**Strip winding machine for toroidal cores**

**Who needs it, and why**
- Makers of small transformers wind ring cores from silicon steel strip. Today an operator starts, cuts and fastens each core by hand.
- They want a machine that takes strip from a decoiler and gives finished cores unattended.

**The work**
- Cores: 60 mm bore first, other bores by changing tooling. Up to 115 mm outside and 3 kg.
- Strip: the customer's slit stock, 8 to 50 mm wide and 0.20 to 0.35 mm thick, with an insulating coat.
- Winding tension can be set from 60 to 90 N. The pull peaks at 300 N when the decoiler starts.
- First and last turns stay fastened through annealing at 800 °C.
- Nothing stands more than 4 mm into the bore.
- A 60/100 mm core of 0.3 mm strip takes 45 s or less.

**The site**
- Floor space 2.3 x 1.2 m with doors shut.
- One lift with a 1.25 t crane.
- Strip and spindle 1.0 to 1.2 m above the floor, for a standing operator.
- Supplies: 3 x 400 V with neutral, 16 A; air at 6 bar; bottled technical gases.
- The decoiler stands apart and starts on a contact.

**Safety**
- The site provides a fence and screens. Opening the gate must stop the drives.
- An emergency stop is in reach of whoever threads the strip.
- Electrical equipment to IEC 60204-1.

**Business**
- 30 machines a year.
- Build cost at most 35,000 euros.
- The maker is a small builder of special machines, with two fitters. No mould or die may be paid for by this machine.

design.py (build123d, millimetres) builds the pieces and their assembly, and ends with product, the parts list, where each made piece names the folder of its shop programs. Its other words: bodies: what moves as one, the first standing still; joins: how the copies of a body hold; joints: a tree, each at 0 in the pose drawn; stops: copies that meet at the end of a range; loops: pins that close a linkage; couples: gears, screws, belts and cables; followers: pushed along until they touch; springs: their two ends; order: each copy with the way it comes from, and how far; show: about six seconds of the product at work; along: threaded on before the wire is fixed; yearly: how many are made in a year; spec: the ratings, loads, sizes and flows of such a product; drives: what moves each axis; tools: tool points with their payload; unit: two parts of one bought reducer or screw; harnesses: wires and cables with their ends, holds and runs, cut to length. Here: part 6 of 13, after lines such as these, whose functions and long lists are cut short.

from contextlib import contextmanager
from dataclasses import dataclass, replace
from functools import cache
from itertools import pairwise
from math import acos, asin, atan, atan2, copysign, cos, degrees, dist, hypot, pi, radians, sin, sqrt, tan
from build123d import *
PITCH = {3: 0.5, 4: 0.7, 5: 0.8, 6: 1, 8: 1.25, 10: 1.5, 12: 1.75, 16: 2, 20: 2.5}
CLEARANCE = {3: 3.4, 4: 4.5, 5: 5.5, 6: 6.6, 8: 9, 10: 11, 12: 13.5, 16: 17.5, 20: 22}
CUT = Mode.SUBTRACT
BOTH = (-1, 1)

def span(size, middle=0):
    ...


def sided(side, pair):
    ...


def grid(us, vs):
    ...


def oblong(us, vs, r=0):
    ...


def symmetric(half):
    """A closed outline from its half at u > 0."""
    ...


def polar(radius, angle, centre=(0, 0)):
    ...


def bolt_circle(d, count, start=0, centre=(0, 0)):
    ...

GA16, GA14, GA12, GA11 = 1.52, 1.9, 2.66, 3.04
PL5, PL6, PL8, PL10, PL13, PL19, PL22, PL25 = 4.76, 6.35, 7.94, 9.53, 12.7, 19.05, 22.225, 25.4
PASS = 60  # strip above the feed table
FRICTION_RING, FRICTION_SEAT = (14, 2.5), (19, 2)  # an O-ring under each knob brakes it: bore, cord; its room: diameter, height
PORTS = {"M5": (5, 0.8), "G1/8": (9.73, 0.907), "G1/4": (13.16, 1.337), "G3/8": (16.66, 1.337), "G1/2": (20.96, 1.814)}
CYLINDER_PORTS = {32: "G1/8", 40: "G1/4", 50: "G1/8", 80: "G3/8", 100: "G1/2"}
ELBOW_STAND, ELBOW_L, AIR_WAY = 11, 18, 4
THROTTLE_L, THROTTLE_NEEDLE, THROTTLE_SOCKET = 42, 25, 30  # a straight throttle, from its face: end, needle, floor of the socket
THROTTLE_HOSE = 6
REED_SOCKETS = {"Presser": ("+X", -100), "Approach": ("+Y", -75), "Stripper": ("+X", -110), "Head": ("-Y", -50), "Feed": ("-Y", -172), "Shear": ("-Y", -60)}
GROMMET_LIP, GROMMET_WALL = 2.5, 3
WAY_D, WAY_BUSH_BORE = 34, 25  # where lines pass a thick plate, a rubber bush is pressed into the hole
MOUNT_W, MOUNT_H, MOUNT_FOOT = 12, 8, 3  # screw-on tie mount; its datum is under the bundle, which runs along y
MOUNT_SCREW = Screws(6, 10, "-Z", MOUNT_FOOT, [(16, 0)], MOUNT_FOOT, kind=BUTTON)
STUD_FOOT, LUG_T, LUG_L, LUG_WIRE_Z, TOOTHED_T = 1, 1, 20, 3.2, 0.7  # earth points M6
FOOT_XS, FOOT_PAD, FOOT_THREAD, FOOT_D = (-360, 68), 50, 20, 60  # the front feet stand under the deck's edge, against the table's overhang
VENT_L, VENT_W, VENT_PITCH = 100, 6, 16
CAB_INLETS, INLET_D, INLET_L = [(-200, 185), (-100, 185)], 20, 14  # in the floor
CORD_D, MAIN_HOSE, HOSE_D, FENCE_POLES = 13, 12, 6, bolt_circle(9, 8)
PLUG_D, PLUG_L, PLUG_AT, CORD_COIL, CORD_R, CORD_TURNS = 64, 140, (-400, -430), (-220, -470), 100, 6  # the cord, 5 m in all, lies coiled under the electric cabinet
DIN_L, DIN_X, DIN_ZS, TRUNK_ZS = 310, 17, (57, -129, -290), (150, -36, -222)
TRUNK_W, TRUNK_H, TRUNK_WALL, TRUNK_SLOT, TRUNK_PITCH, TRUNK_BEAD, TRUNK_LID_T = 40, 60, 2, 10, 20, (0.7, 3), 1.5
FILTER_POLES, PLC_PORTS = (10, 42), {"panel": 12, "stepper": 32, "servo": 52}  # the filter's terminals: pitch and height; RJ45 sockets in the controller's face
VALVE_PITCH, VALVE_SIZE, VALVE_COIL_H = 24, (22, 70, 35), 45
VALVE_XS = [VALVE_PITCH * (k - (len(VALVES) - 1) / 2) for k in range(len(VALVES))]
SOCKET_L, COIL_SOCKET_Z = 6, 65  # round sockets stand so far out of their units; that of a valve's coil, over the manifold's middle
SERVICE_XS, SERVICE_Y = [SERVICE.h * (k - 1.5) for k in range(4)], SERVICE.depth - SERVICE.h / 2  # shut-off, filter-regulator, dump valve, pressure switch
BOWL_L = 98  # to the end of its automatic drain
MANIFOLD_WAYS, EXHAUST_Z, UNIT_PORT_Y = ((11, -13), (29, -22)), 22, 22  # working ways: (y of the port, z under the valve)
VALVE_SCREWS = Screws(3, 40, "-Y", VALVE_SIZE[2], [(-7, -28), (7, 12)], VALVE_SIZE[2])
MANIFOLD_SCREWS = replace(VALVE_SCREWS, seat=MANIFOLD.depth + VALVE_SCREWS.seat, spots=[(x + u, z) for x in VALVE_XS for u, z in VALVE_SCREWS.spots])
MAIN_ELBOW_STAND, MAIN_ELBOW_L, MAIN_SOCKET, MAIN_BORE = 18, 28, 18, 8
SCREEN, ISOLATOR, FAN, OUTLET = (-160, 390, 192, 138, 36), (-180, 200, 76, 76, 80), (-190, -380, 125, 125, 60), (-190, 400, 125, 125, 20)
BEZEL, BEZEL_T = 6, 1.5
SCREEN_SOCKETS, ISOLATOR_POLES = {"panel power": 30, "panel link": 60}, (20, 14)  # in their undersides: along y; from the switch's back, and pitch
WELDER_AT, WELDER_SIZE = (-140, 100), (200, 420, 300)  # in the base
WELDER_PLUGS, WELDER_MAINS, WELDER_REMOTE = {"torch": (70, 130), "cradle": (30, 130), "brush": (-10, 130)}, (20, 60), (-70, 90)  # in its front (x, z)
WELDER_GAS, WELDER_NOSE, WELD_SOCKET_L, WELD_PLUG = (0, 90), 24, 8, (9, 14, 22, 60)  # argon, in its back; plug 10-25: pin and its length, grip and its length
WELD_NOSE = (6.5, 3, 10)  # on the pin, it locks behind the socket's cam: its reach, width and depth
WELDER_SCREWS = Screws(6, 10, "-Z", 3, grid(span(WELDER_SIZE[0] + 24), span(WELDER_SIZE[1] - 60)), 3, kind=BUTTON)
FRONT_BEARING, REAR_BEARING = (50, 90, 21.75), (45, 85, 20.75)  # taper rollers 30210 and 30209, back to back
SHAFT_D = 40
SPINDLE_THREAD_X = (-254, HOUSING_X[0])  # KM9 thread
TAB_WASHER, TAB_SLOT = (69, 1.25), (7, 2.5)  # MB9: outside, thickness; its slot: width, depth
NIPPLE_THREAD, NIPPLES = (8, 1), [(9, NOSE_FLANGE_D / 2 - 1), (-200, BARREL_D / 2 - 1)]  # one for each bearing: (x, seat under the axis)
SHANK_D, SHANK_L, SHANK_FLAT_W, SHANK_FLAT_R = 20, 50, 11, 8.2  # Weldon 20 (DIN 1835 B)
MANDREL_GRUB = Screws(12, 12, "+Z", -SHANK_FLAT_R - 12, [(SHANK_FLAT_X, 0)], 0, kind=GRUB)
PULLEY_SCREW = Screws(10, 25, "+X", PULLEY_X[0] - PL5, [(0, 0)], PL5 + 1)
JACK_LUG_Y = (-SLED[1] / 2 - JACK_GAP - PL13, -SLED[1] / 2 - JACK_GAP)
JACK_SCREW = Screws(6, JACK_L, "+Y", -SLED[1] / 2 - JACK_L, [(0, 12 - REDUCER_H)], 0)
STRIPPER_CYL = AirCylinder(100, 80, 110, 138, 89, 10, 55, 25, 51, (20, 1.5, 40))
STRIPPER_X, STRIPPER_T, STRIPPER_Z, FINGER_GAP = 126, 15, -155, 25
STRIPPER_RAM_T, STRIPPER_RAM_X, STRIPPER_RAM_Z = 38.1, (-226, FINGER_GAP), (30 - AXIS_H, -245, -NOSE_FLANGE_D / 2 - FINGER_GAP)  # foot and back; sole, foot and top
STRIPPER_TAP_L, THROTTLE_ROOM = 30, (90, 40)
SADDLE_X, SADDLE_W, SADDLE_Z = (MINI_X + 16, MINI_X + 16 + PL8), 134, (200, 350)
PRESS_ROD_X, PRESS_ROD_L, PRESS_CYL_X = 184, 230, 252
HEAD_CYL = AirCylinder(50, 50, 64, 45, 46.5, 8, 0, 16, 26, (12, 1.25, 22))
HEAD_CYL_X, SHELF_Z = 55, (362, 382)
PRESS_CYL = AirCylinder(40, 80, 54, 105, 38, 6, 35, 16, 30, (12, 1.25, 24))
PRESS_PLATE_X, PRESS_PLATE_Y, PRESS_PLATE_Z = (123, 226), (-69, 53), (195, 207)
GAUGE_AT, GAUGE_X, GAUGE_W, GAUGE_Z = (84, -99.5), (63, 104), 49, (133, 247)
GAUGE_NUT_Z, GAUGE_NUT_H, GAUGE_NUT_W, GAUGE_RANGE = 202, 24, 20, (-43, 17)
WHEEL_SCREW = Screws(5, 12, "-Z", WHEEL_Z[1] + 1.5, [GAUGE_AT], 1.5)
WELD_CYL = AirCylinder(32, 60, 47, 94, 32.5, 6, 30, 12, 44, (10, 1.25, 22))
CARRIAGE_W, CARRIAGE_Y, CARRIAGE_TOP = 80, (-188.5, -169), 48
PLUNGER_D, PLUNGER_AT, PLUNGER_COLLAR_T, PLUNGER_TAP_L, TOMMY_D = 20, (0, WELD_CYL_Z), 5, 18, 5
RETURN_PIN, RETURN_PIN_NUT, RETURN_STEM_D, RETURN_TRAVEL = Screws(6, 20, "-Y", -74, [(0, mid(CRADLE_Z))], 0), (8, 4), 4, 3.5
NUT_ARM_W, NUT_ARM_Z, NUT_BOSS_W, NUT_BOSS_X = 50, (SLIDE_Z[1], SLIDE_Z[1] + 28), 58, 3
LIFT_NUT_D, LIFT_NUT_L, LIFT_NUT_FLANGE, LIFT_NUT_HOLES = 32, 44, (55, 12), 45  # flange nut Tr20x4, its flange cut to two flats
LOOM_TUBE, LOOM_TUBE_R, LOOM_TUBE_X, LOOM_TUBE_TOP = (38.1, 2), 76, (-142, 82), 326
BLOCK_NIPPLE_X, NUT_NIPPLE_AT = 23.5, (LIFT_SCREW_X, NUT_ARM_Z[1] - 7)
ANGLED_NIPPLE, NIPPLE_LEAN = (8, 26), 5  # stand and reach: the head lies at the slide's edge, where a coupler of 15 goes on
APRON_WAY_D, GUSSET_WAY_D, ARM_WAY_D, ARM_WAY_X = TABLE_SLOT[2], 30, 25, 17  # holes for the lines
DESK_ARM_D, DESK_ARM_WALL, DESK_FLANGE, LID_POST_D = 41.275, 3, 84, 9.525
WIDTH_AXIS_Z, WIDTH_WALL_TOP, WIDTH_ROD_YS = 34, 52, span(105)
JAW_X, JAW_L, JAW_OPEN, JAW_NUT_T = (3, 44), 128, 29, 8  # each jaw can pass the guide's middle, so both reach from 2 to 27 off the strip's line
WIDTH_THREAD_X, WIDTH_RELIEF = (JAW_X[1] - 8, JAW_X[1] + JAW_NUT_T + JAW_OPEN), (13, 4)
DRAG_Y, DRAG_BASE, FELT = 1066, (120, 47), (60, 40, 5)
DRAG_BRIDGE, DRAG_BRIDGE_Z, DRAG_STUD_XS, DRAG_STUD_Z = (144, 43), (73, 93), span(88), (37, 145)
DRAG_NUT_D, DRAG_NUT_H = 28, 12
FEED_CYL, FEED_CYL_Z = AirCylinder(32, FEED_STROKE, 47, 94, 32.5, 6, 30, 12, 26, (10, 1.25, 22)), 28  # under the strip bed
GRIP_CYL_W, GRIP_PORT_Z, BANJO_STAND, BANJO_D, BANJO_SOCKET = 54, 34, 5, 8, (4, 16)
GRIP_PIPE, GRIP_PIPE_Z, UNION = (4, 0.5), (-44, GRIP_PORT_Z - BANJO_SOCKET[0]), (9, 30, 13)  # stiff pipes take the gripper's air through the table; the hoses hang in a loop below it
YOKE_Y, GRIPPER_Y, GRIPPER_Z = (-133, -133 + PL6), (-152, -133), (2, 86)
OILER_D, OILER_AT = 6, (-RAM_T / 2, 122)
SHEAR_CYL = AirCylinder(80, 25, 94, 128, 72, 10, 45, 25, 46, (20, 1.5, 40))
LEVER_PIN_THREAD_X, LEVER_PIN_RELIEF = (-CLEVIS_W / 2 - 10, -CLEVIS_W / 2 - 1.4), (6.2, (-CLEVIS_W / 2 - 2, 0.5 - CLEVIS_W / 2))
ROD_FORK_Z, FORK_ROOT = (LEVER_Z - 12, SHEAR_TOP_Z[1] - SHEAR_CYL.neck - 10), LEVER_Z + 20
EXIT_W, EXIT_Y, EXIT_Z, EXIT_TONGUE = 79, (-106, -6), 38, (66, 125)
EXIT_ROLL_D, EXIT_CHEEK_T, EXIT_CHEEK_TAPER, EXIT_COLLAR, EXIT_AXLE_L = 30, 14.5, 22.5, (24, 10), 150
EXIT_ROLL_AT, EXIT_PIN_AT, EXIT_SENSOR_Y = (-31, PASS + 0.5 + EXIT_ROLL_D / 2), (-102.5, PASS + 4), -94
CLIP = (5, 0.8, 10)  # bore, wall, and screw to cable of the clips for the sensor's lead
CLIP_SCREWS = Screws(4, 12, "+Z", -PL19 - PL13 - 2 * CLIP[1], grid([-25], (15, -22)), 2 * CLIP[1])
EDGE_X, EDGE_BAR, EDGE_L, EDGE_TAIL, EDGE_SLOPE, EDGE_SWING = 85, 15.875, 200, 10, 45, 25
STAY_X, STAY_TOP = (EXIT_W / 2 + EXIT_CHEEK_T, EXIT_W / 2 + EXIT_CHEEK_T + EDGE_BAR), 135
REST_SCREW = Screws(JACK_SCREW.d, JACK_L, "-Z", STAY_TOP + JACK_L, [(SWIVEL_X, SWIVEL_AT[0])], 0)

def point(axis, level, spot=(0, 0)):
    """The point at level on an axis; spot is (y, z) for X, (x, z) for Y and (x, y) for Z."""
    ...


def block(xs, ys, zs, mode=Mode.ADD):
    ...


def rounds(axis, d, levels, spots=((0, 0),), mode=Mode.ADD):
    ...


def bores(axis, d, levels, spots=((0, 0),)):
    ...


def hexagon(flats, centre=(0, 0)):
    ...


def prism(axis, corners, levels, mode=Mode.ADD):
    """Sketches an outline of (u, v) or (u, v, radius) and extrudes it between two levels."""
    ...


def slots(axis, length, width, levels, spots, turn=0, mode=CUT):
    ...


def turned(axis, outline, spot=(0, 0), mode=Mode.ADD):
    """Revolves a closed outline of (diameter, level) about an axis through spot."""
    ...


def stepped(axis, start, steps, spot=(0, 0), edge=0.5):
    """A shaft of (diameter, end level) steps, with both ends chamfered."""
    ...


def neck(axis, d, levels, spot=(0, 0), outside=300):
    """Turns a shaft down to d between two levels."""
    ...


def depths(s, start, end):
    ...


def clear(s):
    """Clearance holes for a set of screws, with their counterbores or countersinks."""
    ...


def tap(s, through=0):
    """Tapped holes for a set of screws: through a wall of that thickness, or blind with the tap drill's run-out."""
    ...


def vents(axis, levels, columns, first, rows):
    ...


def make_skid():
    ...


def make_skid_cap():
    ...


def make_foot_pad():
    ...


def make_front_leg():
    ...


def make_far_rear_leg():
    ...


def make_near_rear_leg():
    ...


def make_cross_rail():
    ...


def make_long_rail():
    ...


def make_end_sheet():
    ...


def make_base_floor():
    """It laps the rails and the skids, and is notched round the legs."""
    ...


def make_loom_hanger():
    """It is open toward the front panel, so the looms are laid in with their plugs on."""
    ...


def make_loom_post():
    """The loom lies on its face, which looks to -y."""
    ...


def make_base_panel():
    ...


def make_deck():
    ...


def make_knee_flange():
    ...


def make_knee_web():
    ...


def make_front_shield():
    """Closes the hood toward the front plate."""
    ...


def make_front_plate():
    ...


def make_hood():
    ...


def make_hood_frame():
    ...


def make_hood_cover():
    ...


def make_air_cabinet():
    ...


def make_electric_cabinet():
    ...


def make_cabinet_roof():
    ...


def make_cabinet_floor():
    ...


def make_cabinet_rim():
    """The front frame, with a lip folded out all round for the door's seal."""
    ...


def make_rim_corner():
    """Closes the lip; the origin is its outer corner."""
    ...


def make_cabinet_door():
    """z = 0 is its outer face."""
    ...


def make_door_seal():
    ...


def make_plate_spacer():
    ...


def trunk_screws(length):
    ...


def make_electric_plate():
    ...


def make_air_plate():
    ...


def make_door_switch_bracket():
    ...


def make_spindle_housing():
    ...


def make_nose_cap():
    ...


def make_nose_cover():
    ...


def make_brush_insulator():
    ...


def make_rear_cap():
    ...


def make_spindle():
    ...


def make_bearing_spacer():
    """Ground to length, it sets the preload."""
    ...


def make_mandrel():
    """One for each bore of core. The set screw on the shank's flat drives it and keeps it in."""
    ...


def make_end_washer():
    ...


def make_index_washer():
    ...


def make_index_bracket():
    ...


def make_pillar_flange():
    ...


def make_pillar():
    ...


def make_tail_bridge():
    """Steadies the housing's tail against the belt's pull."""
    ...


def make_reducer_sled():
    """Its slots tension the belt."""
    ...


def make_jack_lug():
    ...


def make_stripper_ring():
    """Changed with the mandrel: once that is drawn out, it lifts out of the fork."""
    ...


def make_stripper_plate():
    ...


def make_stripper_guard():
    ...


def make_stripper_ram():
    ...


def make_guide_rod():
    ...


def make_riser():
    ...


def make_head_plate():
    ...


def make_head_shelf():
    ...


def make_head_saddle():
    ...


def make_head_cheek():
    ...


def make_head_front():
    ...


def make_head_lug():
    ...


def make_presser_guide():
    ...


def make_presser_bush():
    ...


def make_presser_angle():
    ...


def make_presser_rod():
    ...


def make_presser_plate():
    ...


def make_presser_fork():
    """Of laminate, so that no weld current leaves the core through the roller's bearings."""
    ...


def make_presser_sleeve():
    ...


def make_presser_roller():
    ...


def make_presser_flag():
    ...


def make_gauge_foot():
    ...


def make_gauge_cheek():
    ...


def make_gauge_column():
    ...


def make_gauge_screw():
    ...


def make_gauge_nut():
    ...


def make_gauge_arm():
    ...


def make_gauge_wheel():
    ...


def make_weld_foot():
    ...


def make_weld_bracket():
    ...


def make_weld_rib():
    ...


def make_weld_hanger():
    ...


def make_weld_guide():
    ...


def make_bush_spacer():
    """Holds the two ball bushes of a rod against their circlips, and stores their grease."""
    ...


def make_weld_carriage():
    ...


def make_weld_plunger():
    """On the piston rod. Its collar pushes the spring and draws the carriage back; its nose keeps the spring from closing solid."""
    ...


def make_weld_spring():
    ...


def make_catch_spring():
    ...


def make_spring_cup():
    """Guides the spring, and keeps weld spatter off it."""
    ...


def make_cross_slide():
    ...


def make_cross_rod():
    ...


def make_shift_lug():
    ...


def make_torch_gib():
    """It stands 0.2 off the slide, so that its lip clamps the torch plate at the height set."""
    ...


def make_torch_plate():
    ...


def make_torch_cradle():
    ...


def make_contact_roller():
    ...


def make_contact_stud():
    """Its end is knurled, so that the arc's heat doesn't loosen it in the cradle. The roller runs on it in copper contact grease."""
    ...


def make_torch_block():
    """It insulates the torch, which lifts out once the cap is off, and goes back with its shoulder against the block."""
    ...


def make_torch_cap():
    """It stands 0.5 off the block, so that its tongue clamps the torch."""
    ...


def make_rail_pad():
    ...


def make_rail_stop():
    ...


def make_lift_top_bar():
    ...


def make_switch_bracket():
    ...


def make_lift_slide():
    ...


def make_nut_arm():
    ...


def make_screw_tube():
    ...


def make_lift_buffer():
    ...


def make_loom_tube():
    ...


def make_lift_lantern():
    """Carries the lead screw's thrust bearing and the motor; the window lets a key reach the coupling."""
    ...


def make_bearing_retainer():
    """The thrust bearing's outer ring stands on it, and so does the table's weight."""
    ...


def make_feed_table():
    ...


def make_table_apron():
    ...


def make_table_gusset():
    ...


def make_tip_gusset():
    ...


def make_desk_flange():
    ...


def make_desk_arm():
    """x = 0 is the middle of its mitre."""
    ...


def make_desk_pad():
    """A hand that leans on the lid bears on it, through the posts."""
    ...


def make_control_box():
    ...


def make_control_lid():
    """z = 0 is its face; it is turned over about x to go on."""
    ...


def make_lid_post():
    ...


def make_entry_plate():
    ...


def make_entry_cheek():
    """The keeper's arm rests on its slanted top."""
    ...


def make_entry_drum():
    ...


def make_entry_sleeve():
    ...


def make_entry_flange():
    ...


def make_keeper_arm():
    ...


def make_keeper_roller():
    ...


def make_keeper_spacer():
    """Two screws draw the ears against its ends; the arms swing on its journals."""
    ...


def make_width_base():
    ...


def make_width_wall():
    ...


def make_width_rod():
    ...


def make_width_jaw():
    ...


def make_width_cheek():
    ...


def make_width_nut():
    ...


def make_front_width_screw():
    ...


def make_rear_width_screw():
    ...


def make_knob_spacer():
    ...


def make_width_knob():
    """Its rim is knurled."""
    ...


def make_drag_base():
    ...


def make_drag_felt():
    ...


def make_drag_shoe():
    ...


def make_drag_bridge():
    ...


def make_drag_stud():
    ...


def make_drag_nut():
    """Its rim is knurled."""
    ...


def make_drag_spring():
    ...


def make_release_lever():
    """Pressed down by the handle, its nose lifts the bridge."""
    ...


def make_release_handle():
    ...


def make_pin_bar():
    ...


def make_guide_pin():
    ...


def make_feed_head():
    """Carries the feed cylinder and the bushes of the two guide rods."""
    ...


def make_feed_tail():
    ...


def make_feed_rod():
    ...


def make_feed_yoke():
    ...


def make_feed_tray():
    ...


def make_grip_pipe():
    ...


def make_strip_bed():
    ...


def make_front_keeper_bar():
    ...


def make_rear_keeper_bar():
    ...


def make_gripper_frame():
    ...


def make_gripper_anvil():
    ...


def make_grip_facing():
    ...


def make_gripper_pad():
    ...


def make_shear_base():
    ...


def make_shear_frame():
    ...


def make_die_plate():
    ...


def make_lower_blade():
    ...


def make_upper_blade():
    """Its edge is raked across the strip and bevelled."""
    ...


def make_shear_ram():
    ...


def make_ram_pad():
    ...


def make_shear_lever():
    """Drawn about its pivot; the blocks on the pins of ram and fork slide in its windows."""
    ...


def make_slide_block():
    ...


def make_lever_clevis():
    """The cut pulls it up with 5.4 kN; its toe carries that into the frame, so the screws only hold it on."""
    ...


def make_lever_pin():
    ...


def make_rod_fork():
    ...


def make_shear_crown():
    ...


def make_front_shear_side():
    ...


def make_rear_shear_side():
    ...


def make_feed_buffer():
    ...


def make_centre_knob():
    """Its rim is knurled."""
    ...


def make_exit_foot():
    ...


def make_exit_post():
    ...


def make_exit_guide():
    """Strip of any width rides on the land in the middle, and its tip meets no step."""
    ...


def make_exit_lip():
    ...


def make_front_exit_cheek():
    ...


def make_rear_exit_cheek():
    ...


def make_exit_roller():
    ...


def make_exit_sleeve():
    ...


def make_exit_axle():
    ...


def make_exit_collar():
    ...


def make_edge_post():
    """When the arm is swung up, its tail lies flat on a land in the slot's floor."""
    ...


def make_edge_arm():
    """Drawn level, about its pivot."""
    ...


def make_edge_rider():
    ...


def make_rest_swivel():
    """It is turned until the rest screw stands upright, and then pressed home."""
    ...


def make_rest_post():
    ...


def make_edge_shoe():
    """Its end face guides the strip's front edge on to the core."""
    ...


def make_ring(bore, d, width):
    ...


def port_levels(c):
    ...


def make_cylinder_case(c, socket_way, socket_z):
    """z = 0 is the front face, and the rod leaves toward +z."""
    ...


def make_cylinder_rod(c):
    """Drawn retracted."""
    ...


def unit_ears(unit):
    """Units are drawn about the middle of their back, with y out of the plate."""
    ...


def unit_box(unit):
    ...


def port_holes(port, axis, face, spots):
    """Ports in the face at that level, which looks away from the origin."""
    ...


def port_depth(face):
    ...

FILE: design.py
def make_service_unit(unit):
    (shut_off, bowl, dump, switch), top, back = [(x, SERVICE_Y) for x in SERVICE_XS], unit.h / 2, unit.depth - unit.h
    with BuildPart() as p:
        for x in SERVICE_XS:
            prism("Z", oblong(span(unit.h, x), (back, unit.depth), 6), span(unit.h))
        for x in span(unit.ears):
            block(span(8, x), (0, unit.depth), span(unit.h))
        unit_ears(unit)
        stepped("Z", top - 1, [(30, top + 16)], shut_off)
        block(span(8, shut_off[0]), span(40, SERVICE_Y), (top + 16, top + 34))
        bores("X", 7, span(8, shut_off[0]), [(SERVICE_Y + 10, top + 26)])  # for a padlock
        stepped("Z", top - 1, [(36, top + 30), (32, top + 62)], bowl, edge=2)
        turned("Z", [(0, -top), (38, -top), (38, -top - 72), (24, -top - 84), (10, -top - 84), (10, -top - BOWL_L), (0, -top - BOWL_L)], bowl)
        block(span(22, dump[0]), span(30, SERVICE_Y), (top, top + VALVE_COIL_H))
        stepped("Z", top - 1, [(27, top + VALVE_COIL_H)], switch, edge=2)
        for d, spot in ((8, dump), (12, switch)):
            rounds("Z", d, (top, top + VALVE_COIL_H + SOCKET_L), [spot])  # connectors M8 and M12
        bores("X", 10, span(unit.w), [(SERVICE_Y, 0)])
        for x in span(unit.w):
            port_holes("G3/8", "X", x, [(SERVICE_Y, 0)])
        port_holes("G1/8", "Y", unit.depth, [(bowl[0], 0)])
        bores("Y", AIR_WAY, (SERVICE_Y, unit.depth), [(bowl[0], 0)])
        port_holes("G1/4", "Z", -top, [dump])
    return p.part


def make_manifold(unit):
    """One gallery feeds all valves and one takes their exhaust; the working ports are underneath."""
    middle, (left, right) = unit.depth / 2, span(unit.w)
    with BuildPart() as p:
        unit_box(unit)
        for port, xs, z in (("G3/8", (right, left + 15), 0), ("G1/4", (left, right - 15), EXHAUST_Z)):
            bores("X", 10, xs, [(middle, z)])
            port_holes(port, "X", xs[0], [(middle, z)])
            bores("Y", AIR_WAY, (middle, unit.depth), grid(VALVE_XS, [z]))
        for y, z in MANIFOLD_WAYS:
            port_holes("G1/8", "Z", -unit.h / 2, grid(VALVE_XS, [y]))
            bores("Z", AIR_WAY + 1, (-unit.h / 2, z + 3), grid(VALVE_XS, [y]))
            bores("Y", AIR_WAY, (y, unit.depth), grid(VALVE_XS, [z]))
        tap(MANIFOLD_SCREWS)
    return p.part


def make_solenoid_valve(coils=1):
    w, h, depth = VALVE_SIZE
    with BuildPart() as p:
        block(span(w), (0, depth), span(h))
        prism("Z", oblong(span(w - 2), (3, depth - 3), 3), (-h / 2 - 8, h / 2 + VALVE_COIL_H))
        rounds("Y", 6, (depth, depth + 2), grid(span(10) if coils == 2 else [0], [h / 2 - 7]))  # hand override
        rounds("Y", 8, (0, depth + SOCKET_L), [(0, COIL_SOCKET_Z)])  # connector M8
        clear(VALVE_SCREWS)
    return p.part


def make_air_regulator(unit):
    """The air runs down through it; its knob points to -x."""
    with BuildPart() as p:
        unit_box(unit)
        stepped("X", -unit.w / 2 - 40, [(28, -unit.w / 2 - 16), (34, 0)], (UNIT_PORT_Y, 0), edge=2)
        bores("Z", AIR_WAY + 1, span(unit.h), [(0, UNIT_PORT_Y)])
        bores("Y", AIR_WAY, (UNIT_PORT_Y, unit.depth))
        for z in span(unit.h):
            port_holes("G1/8", "Z", z, [(0, UNIT_PORT_Y)])
        port_holes("G1/8", "Y", unit.depth, [(0, 0)])
    return p.part


def make_gas_valve(unit):
    with BuildPart() as p:
        unit_box(unit)
        stepped("Y", unit.depth - 1, [(26, unit.depth + VALVE_COIL_H - 8), (12, unit.depth + VALVE_COIL_H)])
        rounds("X", 8, (0, unit.w / 2 + SOCKET_L), [(unit.depth + VALVE_COIL_H / 2, 0)])  # connector M8
        for z in span(unit.h):
            port_holes("G1/8", "Z", z, [(0, UNIT_PORT_Y)])
    return p.part


def make_junction_box(unit):
    """Each way has a socket M8 and a lamp in front; the master socket M12 is in its end."""
    with BuildPart() as p:
        unit_box(unit)
        rounds("Y", 8, (unit.depth, unit.depth + SOCKET_L), grid(VALVE_XS, [0]))
        rounds("Y", 4, (unit.depth, unit.depth + 1), grid(VALVE_XS, [10]))
        rounds("X", 12, (0, unit.w / 2 + SOCKET_L), [(UNIT_PORT_Y, 0)])
    return p.part


def make_pressure_gauge():
    with BuildPart() as p:
        stepped("Z", -6, [(PORTS["G1/8"][0], 8), (40, 28)])
        prism("Z", hexagon(12), (0, 8))
        bores("Z", 36, (26, 28))
        prism("Z", [polar(15, 243), polar(3, 18), polar(3, 108)], (26, 27))
    return p.part


def make_silencer():
    with BuildPart() as p:
        turned("Z", [(0, -6), (PORTS["G1/4"][0], -6), (PORTS["G1/4"][0], 5), (10, 26), (0, 26)])
        prism("Z", hexagon(16), (0, 5))
        bores("Z", 7, (-6, 23))
    return p.part


def make_main_elbow():
    """On the face z = 0, with its socket toward +x."""
    at = [(0, MAIN_ELBOW_STAND)]
    with BuildPart() as p:
        stepped("Z", -6, [(PORTS["G3/8"][0], MAIN_ELBOW_STAND)])
        prism("Z", hexagon(21), (0, 6))
        stepped("X", -11, [(MAIN_HOSE + 8, MAIN_ELBOW_L)], at[0], edge=1)
        bores("X", MAIN_HOSE, (MAIN_ELBOW_L - MAIN_SOCKET, MAIN_ELBOW_L), at)
        bores("X", MAIN_BORE, (-6, MAIN_ELBOW_L), at)
        bores("Z", 9, (-6, MAIN_ELBOW_STAND))
    return p.part


def make_din_rail():
    with BuildPart() as p:
        prism("X", [(y, z) for z, y in symmetric([(13.5, 0), (13.5, 6.5), (17.5, 6.5), (17.5, 7.5), (12.5, 7.5), (12.5, 1)])], span(DIN_L))
        bores("Y", 4.5, (0, 1), grid(span(DIN_L - 16), [0]))
    return p.part


def make_trunking(length, windows):
    """The wires pass between its fingers, whose beads hold the lid. Where another trunking meets it, fingers are broken out."""
    half, inside, (bead, bead_h) = TRUNK_W / 2, TRUNK_W / 2 - TRUNK_WALL, TRUNK_BEAD
    side = [(half, 0), (half, TRUNK_H - bead_h), (half + bead, TRUNK_H - bead_h), (half, TRUNK_H), (inside, TRUNK_H), (inside, TRUNK_WALL)]
    with BuildPart() as p:
        prism("X", [(y, z) for z, y in symmetric(side)], span(length))
        with GridLocations(TRUNK_PITCH, 1, (length - 2) // TRUNK_PITCH, 1):
            block(span(TRUNK_SLOT), (12, TRUNK_H), span(2 * TRUNK_W), CUT)
        for x in windows:
            block(span(TRUNK_W + TRUNK_SLOT, x), (12, TRUNK_H), (0, TRUNK_W), CUT)
        clear(trunk_screws(length))
    return p.part


def make_trunk_lid(length):
    (bead, bead_h), half = TRUNK_BEAD, TRUNK_W / 2
    outside, catch = half + bead + TRUNK_LID_T, TRUNK_H - bead_h
    side = [(half + bead, TRUNK_H), (half + bead, catch), (half, catch), (half + bead, catch - 2), (outside, catch - 2), (outside, TRUNK_H + TRUNK_LID_T)]
    with BuildPart() as p:
        prism("X", [(y, z) for z, y in symmetric(side)], span(length))
    return p.part


def device_case(device):
    """Clips on a DIN rail 35 x 7.5, whose back is y = 0. A row of terminal screws lies in each shoulder, and the wires go into its ends."""
    w, h, pitch, shoulder = device.w, device.h, device.w / device.poles, 0.7 * device.depth
    block(span(w), (4, shoulder), span(h))
    block(span(w), (4, device.depth), span(0.55 * h))
    block(span(w), (0, 7.5), span(33.6), CUT)
    block(span(w), (6.5, 7.5), span(35), CUT)
    with GridLocations(pitch, 1, device.poles, 1):
        bores("Y", min(7, 0.6 * pitch), (shoulder - 4, shoulder), grid([0], span(0.78 * h)))
    for y, side in grid(device.tiers, BOTH):
        block(span(w - 2), span(3, y), sided(side, (h / 2 - 1, h / 2)), CUT)  # the row of wire entries


def make_breaker(device):
    with BuildPart() as p:
        device_case(device)
        prism("X", [(device.depth, -8), (device.depth + 10, 6), (device.depth + 8, 10), (device.depth, 6)], span(device.w - 8))
    return p.part


def make_contactor(device):
    with BuildPart() as p:
        device_case(device)
        block(span(device.w - 10), (device.depth, device.depth + 24), span(0.45 * device.h))  # mirror contacts
    return p.part


def make_rail_module(device):
    """Its lamps lie behind a window."""
    with BuildPart() as p:
        device_case(device)
        block(span(device.w - 14), (device.depth - 1, device.depth), span(10, 0.15 * device.h), CUT)
    return p.part


def make_controller(device):
    with BuildPart() as p:
        add(make_rail_module(device))
        for x in PLC_PORTS.values():
            block(span(12, x), (device.depth - 1, device.depth), span(8, -device.h / 8), CUT)
    return p.part


def make_terminals(device):
    with BuildPart() as p:
        device_case(device)
        with GridLocations(device.w / device.poles, 1, device.poles - 1, 1):
            block(span(0.6), (device.depth - 6, device.depth), span(device.h), CUT)
    return p.part


def wall_unit(w, h, depth, recess):
    """Let into a cabinet's side, whose outer face is x = 0, and held by clips behind it."""
    block((-depth, 0), span(w), span(h))
    prism("X", oblong(span(w + 2 * BEZEL), span(h + 2 * BEZEL), 4), (0, BEZEL_T))
    block((-GA14 - 4, -GA14), span(w + 1.4), span(h / 3))
    prism("X", oblong(span(w - 10), span(h - 10), 3), (BEZEL_T - recess, BEZEL_T), CUT)


def make_touch_panel():
    with BuildPart() as p:
        wall_unit(*SCREEN[2:], 0.5)
        for y in SCREEN_SOCKETS.values():
            block(span(8, -SCREEN[4] + 10), span(12, y), (-SCREEN[3] / 2, 1 - SCREEN[3] / 2), CUT)
    return p.part


def make_main_switch():
    cup = 28
    with BuildPart() as p:
        wall_unit(*ISOLATOR[2:], cup)
        slots("X", ISOLATOR[3] - 20, 12, (BEZEL_T - cup, 0), [(0, 0)], turn=90, mode=Mode.ADD)
        for side in BOTH:
            bores("Z", 5, sided(side, (ISOLATOR[3] / 2 - 2, ISOLATOR[3] / 2)), [(ISOLATOR_POLES[0] - ISOLATOR[4], ISOLATOR_POLES[1] * (k - 1.5)) for k in range(4)])
    return p.part


def make_air_filter(w, h, depth, fan):
    """Louvres, the room for the mat, and behind it the fan's tunnel with its motor on struts."""
    mat_x = (-16, -6)
    with BuildPart() as p:
        wall_unit(w, h, depth, 1)
        slots("X", w - 20, VENT_W, (mat_x[1], BEZEL_T), grid([0], range(-50, 51, 10)))
        block(mat_x, span(w - 10), span(h - 10), CUT)
        bores("X", w - 12, (-depth, mat_x[0]))
        if fan:
            rounds("X", 45, (-depth, mat_x[0] - 8))
            for turn in (0, 45, 90, 135):
                slots("X", w - 4, 5, (-depth, 4 - depth), [(0, 0)], turn, Mode.ADD)
    return p.part


def make_inlet(bore, way):
    """z = 0 is the outside of the cabinet's floor. A hose goes into each end as far as the narrower way."""
    with BuildPart() as p:
        prism("Z", hexagon(26), (-6, 0))
        stepped("Z", -26, [(22, -6), (INLET_D, INLET_L)])
        bores("Z", way, (-26, INLET_L))
        for zs in ((-26, MAIN_SOCKET - 26), (INLET_L - MAIN_SOCKET, INLET_L)):
            bores("Z", bore, zs)
    return p.part


def make_fence_socket():
    """z = 0 is the outside of the cabinet's floor; the solder cups are inside."""
    poles = FENCE_POLES
    with BuildPart() as p:
        prism("Z", hexagon(26), (-6, 0))
        stepped("Z", -18, [(18, -6), (INLET_D, INLET_L)])
        bores("Z", 14, (-18, -10))
        bores("Z", 1.5, (-10, -2), poles)
        rounds("Z", 2, (INLET_L, INLET_L + 5), poles)
    return p.part


def make_elbow(port, turns):
    """A banjo fitting on the face z = 0, with a socket for a hose of 6 and, if it has a second, one for a pilot line of 4."""
    d = PORTS[port][0]
    with BuildPart() as p:
        stepped("Z", -6, [(d, 0), (13, ELBOW_STAND + 6.5)])
        prism("Z", hexagon(round(d) + 4), (0, 4))
        for turn, hose in zip(turns, (6, 4)):
            with Locations(Rot(0, 0, turns[0] - turn)):
                rounds("X", hose + 4, (0, ELBOW_L), [(0, ELBOW_STAND)])
        for turn, hose in zip(turns, (6, 4)):
            with Locations(Rot(0, 0, turns[0] - turn)):
                bores("X", hose, (ELBOW_L - 9, ELBOW_L), [(0, ELBOW_STAND)])
                bores("X", hose - 2, (0, ELBOW_L), [(0, ELBOW_STAND)])
        bores("Z", AIR_WAY + 1, (-6, ELBOW_STAND + 3))
    return p.part


def make_push_in(port, hose):
    """A straight fitting on the face z = 0."""
    d = PORTS[port][0]
    with BuildPart() as p:
        stepped("Z", -4, [(d, 0), (hose + 4, ELBOW_L)], edge=0.3)
        prism("Z", hexagon(max(hose + 5, round(d) + 3)), (0, 5))
        bores("Z", hose, (6, ELBOW_L))
        bores("Z", min(AIR_WAY, d / 2), (-4, ELBOW_L))
    return p.part


def throttle_thread(port):
    return 7 if port == "G1/2" else 4


def make_straight_throttle(port):
    """On the face z = 0; its needle is turned from +x."""
    d = PORTS[port][0]
    body, needle = max(10, round(d) + 3), [(0, THROTTLE_NEEDLE)]
    with BuildPart() as p:
        stepped("Z", -throttle_thread(port), [(d, 0), (body, THROTTLE_L)], edge=0.3)
        prism("Z", hexagon(body + 1), (0, 5))
        rounds("X", 6, (0, body / 2 + 2), needle)
        block((body / 2 + 1, body), span(6), span(0.8, THROTTLE_NEEDLE), CUT)
        bores("Z", THROTTLE_HOSE, (THROTTLE_SOCKET, THROTTLE_L))
        bores("Z", min(THROTTLE_HOSE - 2, d / 2), (-throttle_thread(port), THROTTLE_L))
    return p.part


def make_friction_ring():
    bore, cord = FRICTION_RING
    with BuildPart() as p:
        with Locations((0, 0, cord / 2 - FRICTION_SEAT[1])):
            Torus((bore + cord) / 2, cord / 2)
    return p.part


def make_grease_nipple(d):
    with BuildPart() as p:
        turned("Z", [(0, -5), (d, -5), (d, 1), (6, 3), (4.5, 6), (6.5, 8), (6.5, 9), (4, 10.5), (0, 10.5)])
        prism("Z", hexagon(d + 1), (0, 3))
        bores("Z", 2, (-5, 9))
    return p.part


def make_angled_nipple():
    """On the face z = 0, with its head toward +x."""
    stand, tip = ANGLED_NIPPLE
    with BuildPart() as p:
        stepped("Z", -5, [(6, 0), (8, stand + 4)])
        turned("X", [(0, 0), (6, 0), (6, tip - 7.5), (4.5, tip - 4.5), (6.5, tip - 2.5), (6.5, tip - 1.5), (4, tip), (0, tip)], (0, stand))
        bores("Z", 2.5, (-5, stand + 2))
        bores("X", 2, (0, tip - 1.5), [(0, stand)])
    return p.part


def make_tab_washer():
    """Its tongue is at +y, and points inward."""
    (d, t), bore = TAB_WASHER, REAR_BEARING[0] + 0.1
    with BuildPart() as p:
        add(make_ring(bore, d, t))
        with PolarLocations(d / 2, 13):
            block(span(12), span(6), (0, t), CUT)
        block(span(TAB_SLOT[0] - 1), (bore / 2 - TAB_SLOT[1] + 0.2, bore / 2 + 1), (0, t))
    return p.part


def make_grommet(d, t, skin=0):
    """For a hole in a sheet that lies from z = 0 to t. If it has a skin."""
    bore, rim, low, high = d - 2 * GROMMET_WALL, d + 2 * GROMMET_LIP, -GROMMET_LIP, t + GROMMET_LIP
    with BuildPart() as p:
        turned("Z", [(bore, low), (d - 1, low), (d + 2, 0), (d, 0), (d, t), (rim, t), (rim, high), (bore, high)])
        if skin:
            rounds("Z", d, (high - skin, high))
    return p.part


def make_arm_grommet():
    """It takes the curve of the desk arm, whose axis is x."""
    bore = DESK_ARM_D - 2 * DESK_ARM_WALL
    with BuildPart() as p:
        for d, outer, inner in ((ARM_WAY_D + 2 * GROMMET_LIP, DESK_ARM_D + 2 * GROMMET_LIP, DESK_ARM_D), (ARM_WAY_D, DESK_ARM_D + 1, bore - 1), (ARM_WAY_D + 2, bore, bore - GROMMET_LIP)):
            with BuildPart():
                rounds("X", outer, span(2 * d))
                bores("X", inner, span(2 * d))
                rounds("Z", d, (-outer, 0), mode=Mode.INTERSECT)
        bores("Z", ARM_WAY_D - 2 * GROMMET_WALL, (-DESK_ARM_D, 0))
    return p.part


def make_cable_clip():
    """It hangs under z = 0, with its screw at the origin."""
    bore, t, reach = CLIP
    with BuildPart() as p:
        prism("Z", [(-5, -5, 4), (reach, -5), (reach, 5), (-5, 5, 4)], (-2 * t, 0))
        rounds("Y", bore + 2 * t, span(10), [(reach, -bore / 2 - t)])
        bores("Y", bore, span(10), [(reach, -bore / 2 - t)])
        bores("Z", CLEARANCE[CLIP_SCREWS.d], (-2 * t, 0))
    return p.part


def make_banjo():
    """On the face z = 0, with its socket toward +x. The pipe pulls out when the collet at the socket's mouth is pressed."""
    (floor, mouth), at = BANJO_SOCKET, [(0, BANJO_STAND)]
    with BuildPart() as p:
        stepped("Z", -3.5, [(PORTS["M5"][0], 0), (7, BANJO_STAND + 3.5)], edge=0.3)
        stepped("X", 0, [(5, floor - 1), (BANJO_D, mouth - 2), (BANJO_D - 2.5, mouth - 1), (BANJO_D, mouth)], at[0], edge=0.3)
        bores("X", GRIP_PIPE[0], BANJO_SOCKET, at)
        bores("X", 1.8, (0, mouth), at)
        bores("Z", 2.2, (-3.5, BANJO_STAND + 1.5))
    return p.part


def make_union():
    """z = 0 is the floor of its upper socket."""
    d, length, socket = UNION
    with BuildPart() as p:
        stepped("Z", socket - length, [(d, socket)])
        for zs in ((0, socket), (socket - length, 2 * socket - length)):
            bores("Z", GRIP_PIPE[0], zs)
        bores("Z", 2.5, (-length, 0))
    return p.part


def make_ball_oiler():
    """Pressed in flush with the face z = 0."""
    with BuildPart() as p:
        stepped("Z", -OILER_D, [(OILER_D + 0.06, 0)], edge=0.3)
        bores("Z", 3, (-OILER_D, 0))
        with Locations((0, 0, -2)):
            Sphere(1.75)
    return p.part


def make_loom_bush():
    """It is slit, so that it opens round a loom that has its plugs on; the slit is not drawn"""
    with BuildPart() as p:
        stepped("Z", -15, [(WAY_D + 0.4, 0), (LOOM_TUBE[0], 4)])
        bores("Z", WAY_BUSH_BORE, (-15, 4))
    return p.part


def make_tie_mount():
    """The tie goes through the tunnel in its saddle."""
    (screw_x, _), = MOUNT_SCREW.spots
    with BuildPart() as p:
        prism("Z", [(-MOUNT_W / 2, -MOUNT_W / 2, 1), (screw_x + MOUNT_W / 2, -MOUNT_W / 2, 5), (screw_x + MOUNT_W / 2, MOUNT_W / 2, 5), (-MOUNT_W / 2, MOUNT_W / 2, 1)], (0, MOUNT_FOOT))
        prism("Z", oblong(span(MOUNT_W), span(MOUNT_W), 1), (0, MOUNT_H))
        block(span(MOUNT_W), span(6), (MOUNT_FOOT, MOUNT_H - 2.5), CUT)
        clear(MOUNT_SCREW)
    return p.part


def make_oval_grommet(w, h, skin):
    """It keeps fingers and dust out of the hood."""
    with BuildPart() as p:
        for grown, xs in ((GROMMET_WALL + GROMMET_LIP, (-GROMMET_LIP, 0)), (GROMMET_WALL, (0, GA12)), (GROMMET_WALL + 1, (GA12, GA12 + GROMMET_LIP))):
            slots("X", h + 2 * grown, w + 2 * grown, xs, [(0, 0)], 90, Mode.ADD)
        slots("X", h, w, (skin - GROMMET_LIP, GA12 + GROMMET_LIP), [(0, 0)], 90)
    return p.part


def make_weld_stud():
    with BuildPart() as p:
        turned("Z", [(0, 0), (10, 0), (10, STUD_FOOT), (6, STUD_FOOT), (6, 12), (0, 12)])
    return p.part


def make_ring_lug(stud, t, length, barrel):
    wire = [(0, barrel / 2 + 0.2)]
    with BuildPart() as p:
        rounds("Z", 12, (0, t))
        block((0, length), span(barrel - 1), (0, t))
        rounds("X", barrel, (length - 1.5 * barrel, length), wire)
        bores("X", barrel - 2, (length - 1.5 * barrel + 1, length), wire)
        bores("Z", stud + 0.4, (0, t))
    return p.part


def make_weld_plug():
    """Its pin goes into the socket's face, z = 0, and locks by a quarter turn."""
    pin_d, pin_l, d, length = WELD_PLUG
    with BuildPart() as p:
        turned("Z", [(0, -pin_l), (pin_d - 2, -pin_l), (pin_d, 1 - pin_l), (pin_d, 0), (d, 0), (d, length - 22), (d - 8, length), (0, length)])  # welding plug 10-25
        block((0, WELD_NOSE[0]), span(WELD_NOSE[1]), (1 - pin_l, -WELD_NOSE[2]))
    return p.part


def make_mains_plug():
    """Its cable enters at x = 0."""
    with BuildPart() as p:
        turned("X", [(0, 0), (28, 0), (32, -22), (54, -45), (54, -90), (PLUG_D, -90), (PLUG_D, -103), (56, -103), (56, -PLUG_L), (50, -PLUG_L), (50, -104), (0, -104)])
        rounds("X", 5, (2 - PLUG_L, -104), bolt_circle(26.5, 5, -90))
    return p.part


def make_welder():
    """Its fan draws the air in at +y and out through the louvres in its sides."""
    (w, l, h), fan = WELDER_SIZE, (0, 200)
    front, back = span(l)
    with BuildPart() as p:
        prism("Y", symmetric([(w / 2, 0), (w / 2, h, 12)]), span(l))
        for y in span(l - 60):
            block(span(w + 44), span(30, y), (0, WELDER_SCREWS.grip))
        rounds("Y", 28, (front - WELD_SOCKET_L, front), WELDER_PLUGS.values())
        bores("Y", WELD_PLUG[0], (front - WELD_SOCKET_L, front + 8), WELDER_PLUGS.values())  # welding socket 10-25
        (reach, width, depth), face = WELD_NOSE, front - WELD_SOCKET_L
        bores("Y", 2 * reach + 1, (face + depth, front + 8), WELDER_PLUGS.values())
        for x, z in WELDER_PLUGS.values():
            block(span(width + 0.4, x), (face, front + 8), (z, z + reach + 0.2), CUT)
        stepped("Y", front - WELDER_NOSE, [(16, front - 8), (22, front + 2)], WELDER_MAINS, edge=1.5)
        rounds("Y", 12, (front - SOCKET_L, front), [WELDER_REMOTE])  # connector M12
        stepped("Y", back - 2, [(16, back + 8), (12, back + WELDER_NOSE)], WELDER_GAS)
        block((-80, -10), (front, front + 2), (220, 260), CUT)  # display
        rounds("Y", 24, (front - 14, front), grid((-65, -25), [180]))  # current and time
        for d in (40, 70, 100, 130):
            neck("Y", d - 16, (back - 6, back), fan, outside=d)  # fan guard
        for side in BOTH:
            vents("X", sided(side, (w / 2 - 6, w / 2)), (-130, -10), 60, 8)
        clear(WELDER_SCREWS)
    return p.part


# ---------------------------------------------------------------- the list of pieces
MILD, SHEET, C45, ALLOY, FREE, SHAFTING = "mild steel S235", "steel DC01", "steel C45", "alloy steel 42CrMo4", "free-cutting steel 11SMnPb30", "hardened shaft steel"
ALU, IRON, BRONZE, O1, D2 = "aluminium 6061-T6", "cast iron GJL-300", "bronze CuSn12", "tool steel O1", "tool steel D2"
PAINT, GREY, BLACK, BRIGHT, CHROME = "#bebeb4 paint", "#828282 paint", "blackened steel", "steel", "chrome"
PIECES, MAKERS, PLACES, BODIES, JOINS, ORDER, EARTHS, TIES = {}, {}, {}, {"frame": []}, [], [], {}, {}
BENCH = [ORDER]


def thread(male, d, axis, levels, spots=((0, 0),), pitch=None):
    return [{"male": male, "d": d, "pitch": pitch or PITCH[d], "from": point(axis, levels[0], s), "to": point(axis, levels[1], s)} for s in spots]


def tapped(*sets):
    return [t for s in sets for t in thread(False, s.d, s.way[1], depths(s, s.grip, s.length + 2 * PITCH[s.d]), s.spots)]


def made(material, finish, *makers, **more):
    for make in makers:
        folder = make.__name__.removeprefix("make_")
        name = folder.replace("_", " ").capitalize()
        PIECES[name], MAKERS[name] = {"folder": folder, "material": material, "finish": finish, **more}, (make,)


def bought(name, what, make, *sizes, **more):
    PIECES[name], MAKERS[name] = {"bought": what, **more}, (make, *sizes)
    return name

def port_thread(male, port, axis, levels, spots=((0, 0),)):
    return thread(male, PORTS[port][0], axis, levels, spots, PORTS[port][1])


def unit_ports(port, axis, faces, spots):
    return [t for face in faces for t in port_thread(False, port, axis, port_depth(face), spots)]


def air_cylinder(name, c, standard, longer=0):
    what, port = f"air cylinder {standard} {c.bore} x {c.stroke}, double acting, with two reed switches on one socket M8", CYLINDER_PORTS[c.bore]
    if longer:
        what += f", rod extended by {longer}"
    bought(f"{name} cylinder", what, make_cylinder_case, c, *REED_SOCKETS[name], finish=PAINT, material=ALU, grams=round(c.side**2 * (c.dead + c.stroke / 2) / 500, -1),
           threads=thread(False, c.tap, "Z", (0, -17), grid(span(c.square), span(c.square))) + port_thread(False, port, "X", (c.side / 2, c.side / 2 - 8), grid([0], port_levels(c))))
    bought(f"{name} piston", what, make_cylinder_rod, c, finish=CHROME, material=C45, grams=round(c.rod**2 * (c.dead + c.stroke + c.neck) / 130, -1),
           threads=thread(True, c.end[0], "Z", (c.neck, c.neck + c.end[2]), pitch=c.end[1]))


def rod_seat(c, axis, levels, spot=(0, 0)):
    return thread(False, c.end[0], axis, levels, [spot], c.end[1])


made(MILD, PAINT, make_skid, make_skid_cap, make_front_leg, make_far_rear_leg, make_near_rear_leg, make_cross_rail, make_long_rail, make_base_floor, make_loom_hanger, make_switch_bracket,
     make_deck, make_knee_flange, make_knee_web, make_front_shield, make_front_plate, make_hood_frame, make_plate_spacer, make_pillar_flange, make_pillar,
     make_tail_bridge, make_reducer_sled, make_riser, make_head_plate, make_head_shelf, make_head_saddle, make_head_cheek, make_head_front,
     make_presser_angle, make_gauge_foot, make_gauge_cheek, make_gauge_column, make_weld_foot, make_weld_bracket,
     make_weld_rib, make_weld_hanger, make_shift_lug, make_lift_top_bar, make_lift_slide, make_feed_table, make_table_apron, make_table_gusset, make_tip_gusset,
     make_desk_flange, make_desk_arm, make_desk_pad, make_lid_post, make_entry_plate, make_entry_cheek, make_keeper_arm, make_width_base, make_drag_base, make_drag_bridge,
     make_shear_base, make_shear_crown, make_front_shear_side, make_rear_shear_side, make_exit_foot, make_exit_post, make_front_exit_cheek, make_rear_exit_cheek,
     make_edge_post, make_edge_arm, make_edge_rider, make_rest_post)
made(SHEET, PAINT, make_end_sheet, make_base_panel, make_hood, make_hood_cover, make_air_cabinet, make_electric_cabinet, make_cabinet_roof, make_cabinet_floor,
     make_cabinet_rim, make_rim_corner, make_cabinet_door, make_control_box)
made(SHEET, GREY, make_control_lid)
made(MILD, PAINT, make_loom_post, make_loom_tube, make_screw_tube, make_index_bracket, make_stripper_guard, make_door_switch_bracket)
made(MILD, PAINT, make_jack_lug, threads=thread(False, JACK_SCREW.d, "Y", JACK_LUG_Y, JACK_SCREW.spots))
made(C45, PAINT, make_nose_cap, make_nose_cover, make_rear_cap, make_rail_pad, make_rail_stop, make_cross_slide, make_torch_gib,
     make_front_keeper_bar, make_rear_keeper_bar, make_lever_clevis)
made(C45, BRIGHT, make_pin_bar, make_edge_shoe, make_die_plate)  # what the strip rubs is hardened, and has no paint
made(ALU, "aluminium", make_bush_spacer)
made(IRON, PAINT, make_width_wall, make_width_jaw, make_shear_frame, make_weld_carriage)
made(ALU, PAINT, make_presser_guide, make_presser_flag, make_gauge_arm, make_gauge_wheel, make_weld_guide, make_feed_head, make_feed_tail, make_lift_lantern, make_drag_shoe, make_gripper_frame)
made(C45, BRIGHT, make_bearing_spacer, make_stripper_plate, make_presser_roller, make_contact_stud, make_entry_drum, make_entry_flange, make_exit_roller)
made(MILD, "zinc steel", make_end_washer, make_index_washer, make_release_lever, make_electric_plate, make_air_plate)
made("structural steel S355", "zinc steel", make_release_handle)
made(FREE, "zinc steel", make_keeper_spacer, make_knob_spacer, make_exit_collar)
made(FREE, BLACK, make_width_knob, make_centre_knob, make_spring_cup, make_bearing_retainer)
made(O1, BRIGHT, make_stripper_ring)
made(FREE, BLACK, make_presser_sleeve, make_entry_sleeve, make_exit_sleeve)
made(ALLOY, BRIGHT, make_mandrel, make_shear_ram, make_shear_lever)
made(SHAFTING, CHROME, make_guide_rod, make_presser_rod, make_cross_rod, make_width_rod, make_feed_rod)
made(O1, BRIGHT, make_width_cheek, make_guide_pin, make_exit_lip)
made(D2, BRIGHT, make_lower_blade, make_upper_blade)
made("wear steel 450 HB", "nickel", make_strip_bed)
made(BRONZE, "nickel", make_presser_bush, make_contact_roller)
made(BRONZE, "bronze", make_ram_pad)
made("acetal (POM)", "#bebeb4 plastic", make_keeper_roller)
made("G10 laminate", "#bebeb4 plastic", make_torch_plate, make_torch_block, make_torch_cap, make_brush_insulator, make_presser_fork)
made("felt", "felt", make_drag_felt)
made("foam", "black rubber", make_door_seal)
made(C45, BLACK, make_gripper_anvil)
made(ALLOY, BLACK, make_gripper_pad)
made("rubber PU", "black rubber", make_feed_buffer, make_lift_buffer, make_grip_facing)
made("spring steel", BLACK, make_drag_spring, make_weld_spring, make_catch_spring)
made(ALLOY, BRIGHT, make_spindle, threads=thread(True, REAR_BEARING[0], "X", SPINDLE_THREAD_X, pitch=1.5) + tapped(PULLEY_SCREW)
     + thread(False, MANDREL_GRUB.d, "Z", (-SHAFT_D / 2, -SHANK_D / 2), MANDREL_GRUB.spots))
made(IRON, PAINT, make_spindle_housing, threads=[t for x, r in NIPPLES for t in thread(False, NIPPLE_THREAD[0], "Z", (-r, 8 - r), [(x, 0)], NIPPLE_THREAD[1])])
made("structural steel S355", PAINT, make_stripper_ram, threads=rod_seat(STRIPPER_CYL, "X", (STRIPPER_RAM_X[1], STRIPPER_RAM_X[1] + STRIPPER_TAP_L), (0, STRIPPER_Z)))
made(MILD, PAINT, make_head_lug, threads=rod_seat(HEAD_CYL, "Z", (SADDLE_Z[1], SADDLE_Z[1] - PL19), (HEAD_CYL_X, 0)))
made(MILD, PAINT, make_feed_yoke, threads=rod_seat(FEED_CYL, "Y", YOKE_Y[::-1], (0, FEED_CYL_Z)))
made(SHEET, PAINT, make_feed_tray)
made("brass C260", "brass", make_grip_pipe)
made(C45, PAINT, make_torch_cradle, threads=tapped(RETURN_PIN))
made("bronze CuAl10", "bronze", make_slide_block)
made(MILD, PAINT, make_presser_plate, threads=rod_seat(PRESS_CYL, "Z", PRESS_PLATE_Z[::-1], (PRESS_CYL_X, 0)))
made(C45, BLACK, make_weld_plunger, threads=rod_seat(WELD_CYL, "Y", (CARRIAGE_Y[0], CARRIAGE_Y[0] + PLUNGER_TAP_L), PLUNGER_AT))
made(C45, PAINT, make_nut_arm, threads=thread(False, NIPPLE_THREAD[0], "Y", (-NUT_BOSS_W / 2, -LIFT_NUT_D / 2), [NUT_NIPPLE_AT], NIPPLE_THREAD[1]))
made(MILD, PAINT, make_foot_pad, threads=thread(False, FOOT_THREAD, "Z", (-PL19, 0)))
made(C45, BRIGHT, make_exit_guide, threads=thread(False, 12, "Z", (EXIT_Z, PASS - 5), [(0, EXIT_SENSOR_Y)], 1))
made(C45, BRIGHT, make_rest_swivel, threads=thread(False, REST_SCREW.d, "Z", span(EDGE_BAR)))
made(ALLOY, BRIGHT, make_lever_pin, threads=thread(True, 8, "X", LEVER_PIN_THREAD_X))
made(C45, BRIGHT, make_exit_axle, threads=[t for side in BOTH for t in thread(True, 10, "X", sided(side, (STAY_X[0] + 5, EXIT_AXLE_L / 2)))])
made(C45, BLACK, make_rod_fork, threads=rod_seat(SHEAR_CYL, "Z", (ROD_FORK_Z[1], FORK_ROOT + 1)))
made(C45, BLACK, make_gauge_screw, threads=thread(True, 10, "Z", (GAUGE_Z[0] + 14, GAUGE_Z[1] - 17), [GAUGE_AT]) + tapped(WHEEL_SCREW))
made(BRONZE, "bronze", make_gauge_nut, threads=thread(False, 10, "Z", span(GAUGE_NUT_H, GAUGE_NUT_Z), [GAUGE_AT]))
made(C45, BLACK, make_front_width_screw, make_rear_width_screw, threads=thread(True, 16, "X", (WIDTH_THREAD_X[0], WIDTH_THREAD_X[1] - 3)))
made(BRONZE, "nickel", make_width_nut, threads=thread(False, 16, "X", (JAW_X[1] - 12, JAW_X[1] + JAW_NUT_T), [(0, WIDTH_AXIS_Z)]))
made(C45, BRIGHT, make_drag_stud, threads=thread(True, 10, "Z", (DRAG_STUD_Z[0], PASS - FELT[2])) + thread(True, 10, "Z", (DRAG_BRIDGE_Z[1] + 10, DRAG_STUD_Z[1])))
made(FREE, "zinc steel", make_drag_nut, threads=thread(False, 10, "Z", (0, DRAG_NUT_H)))
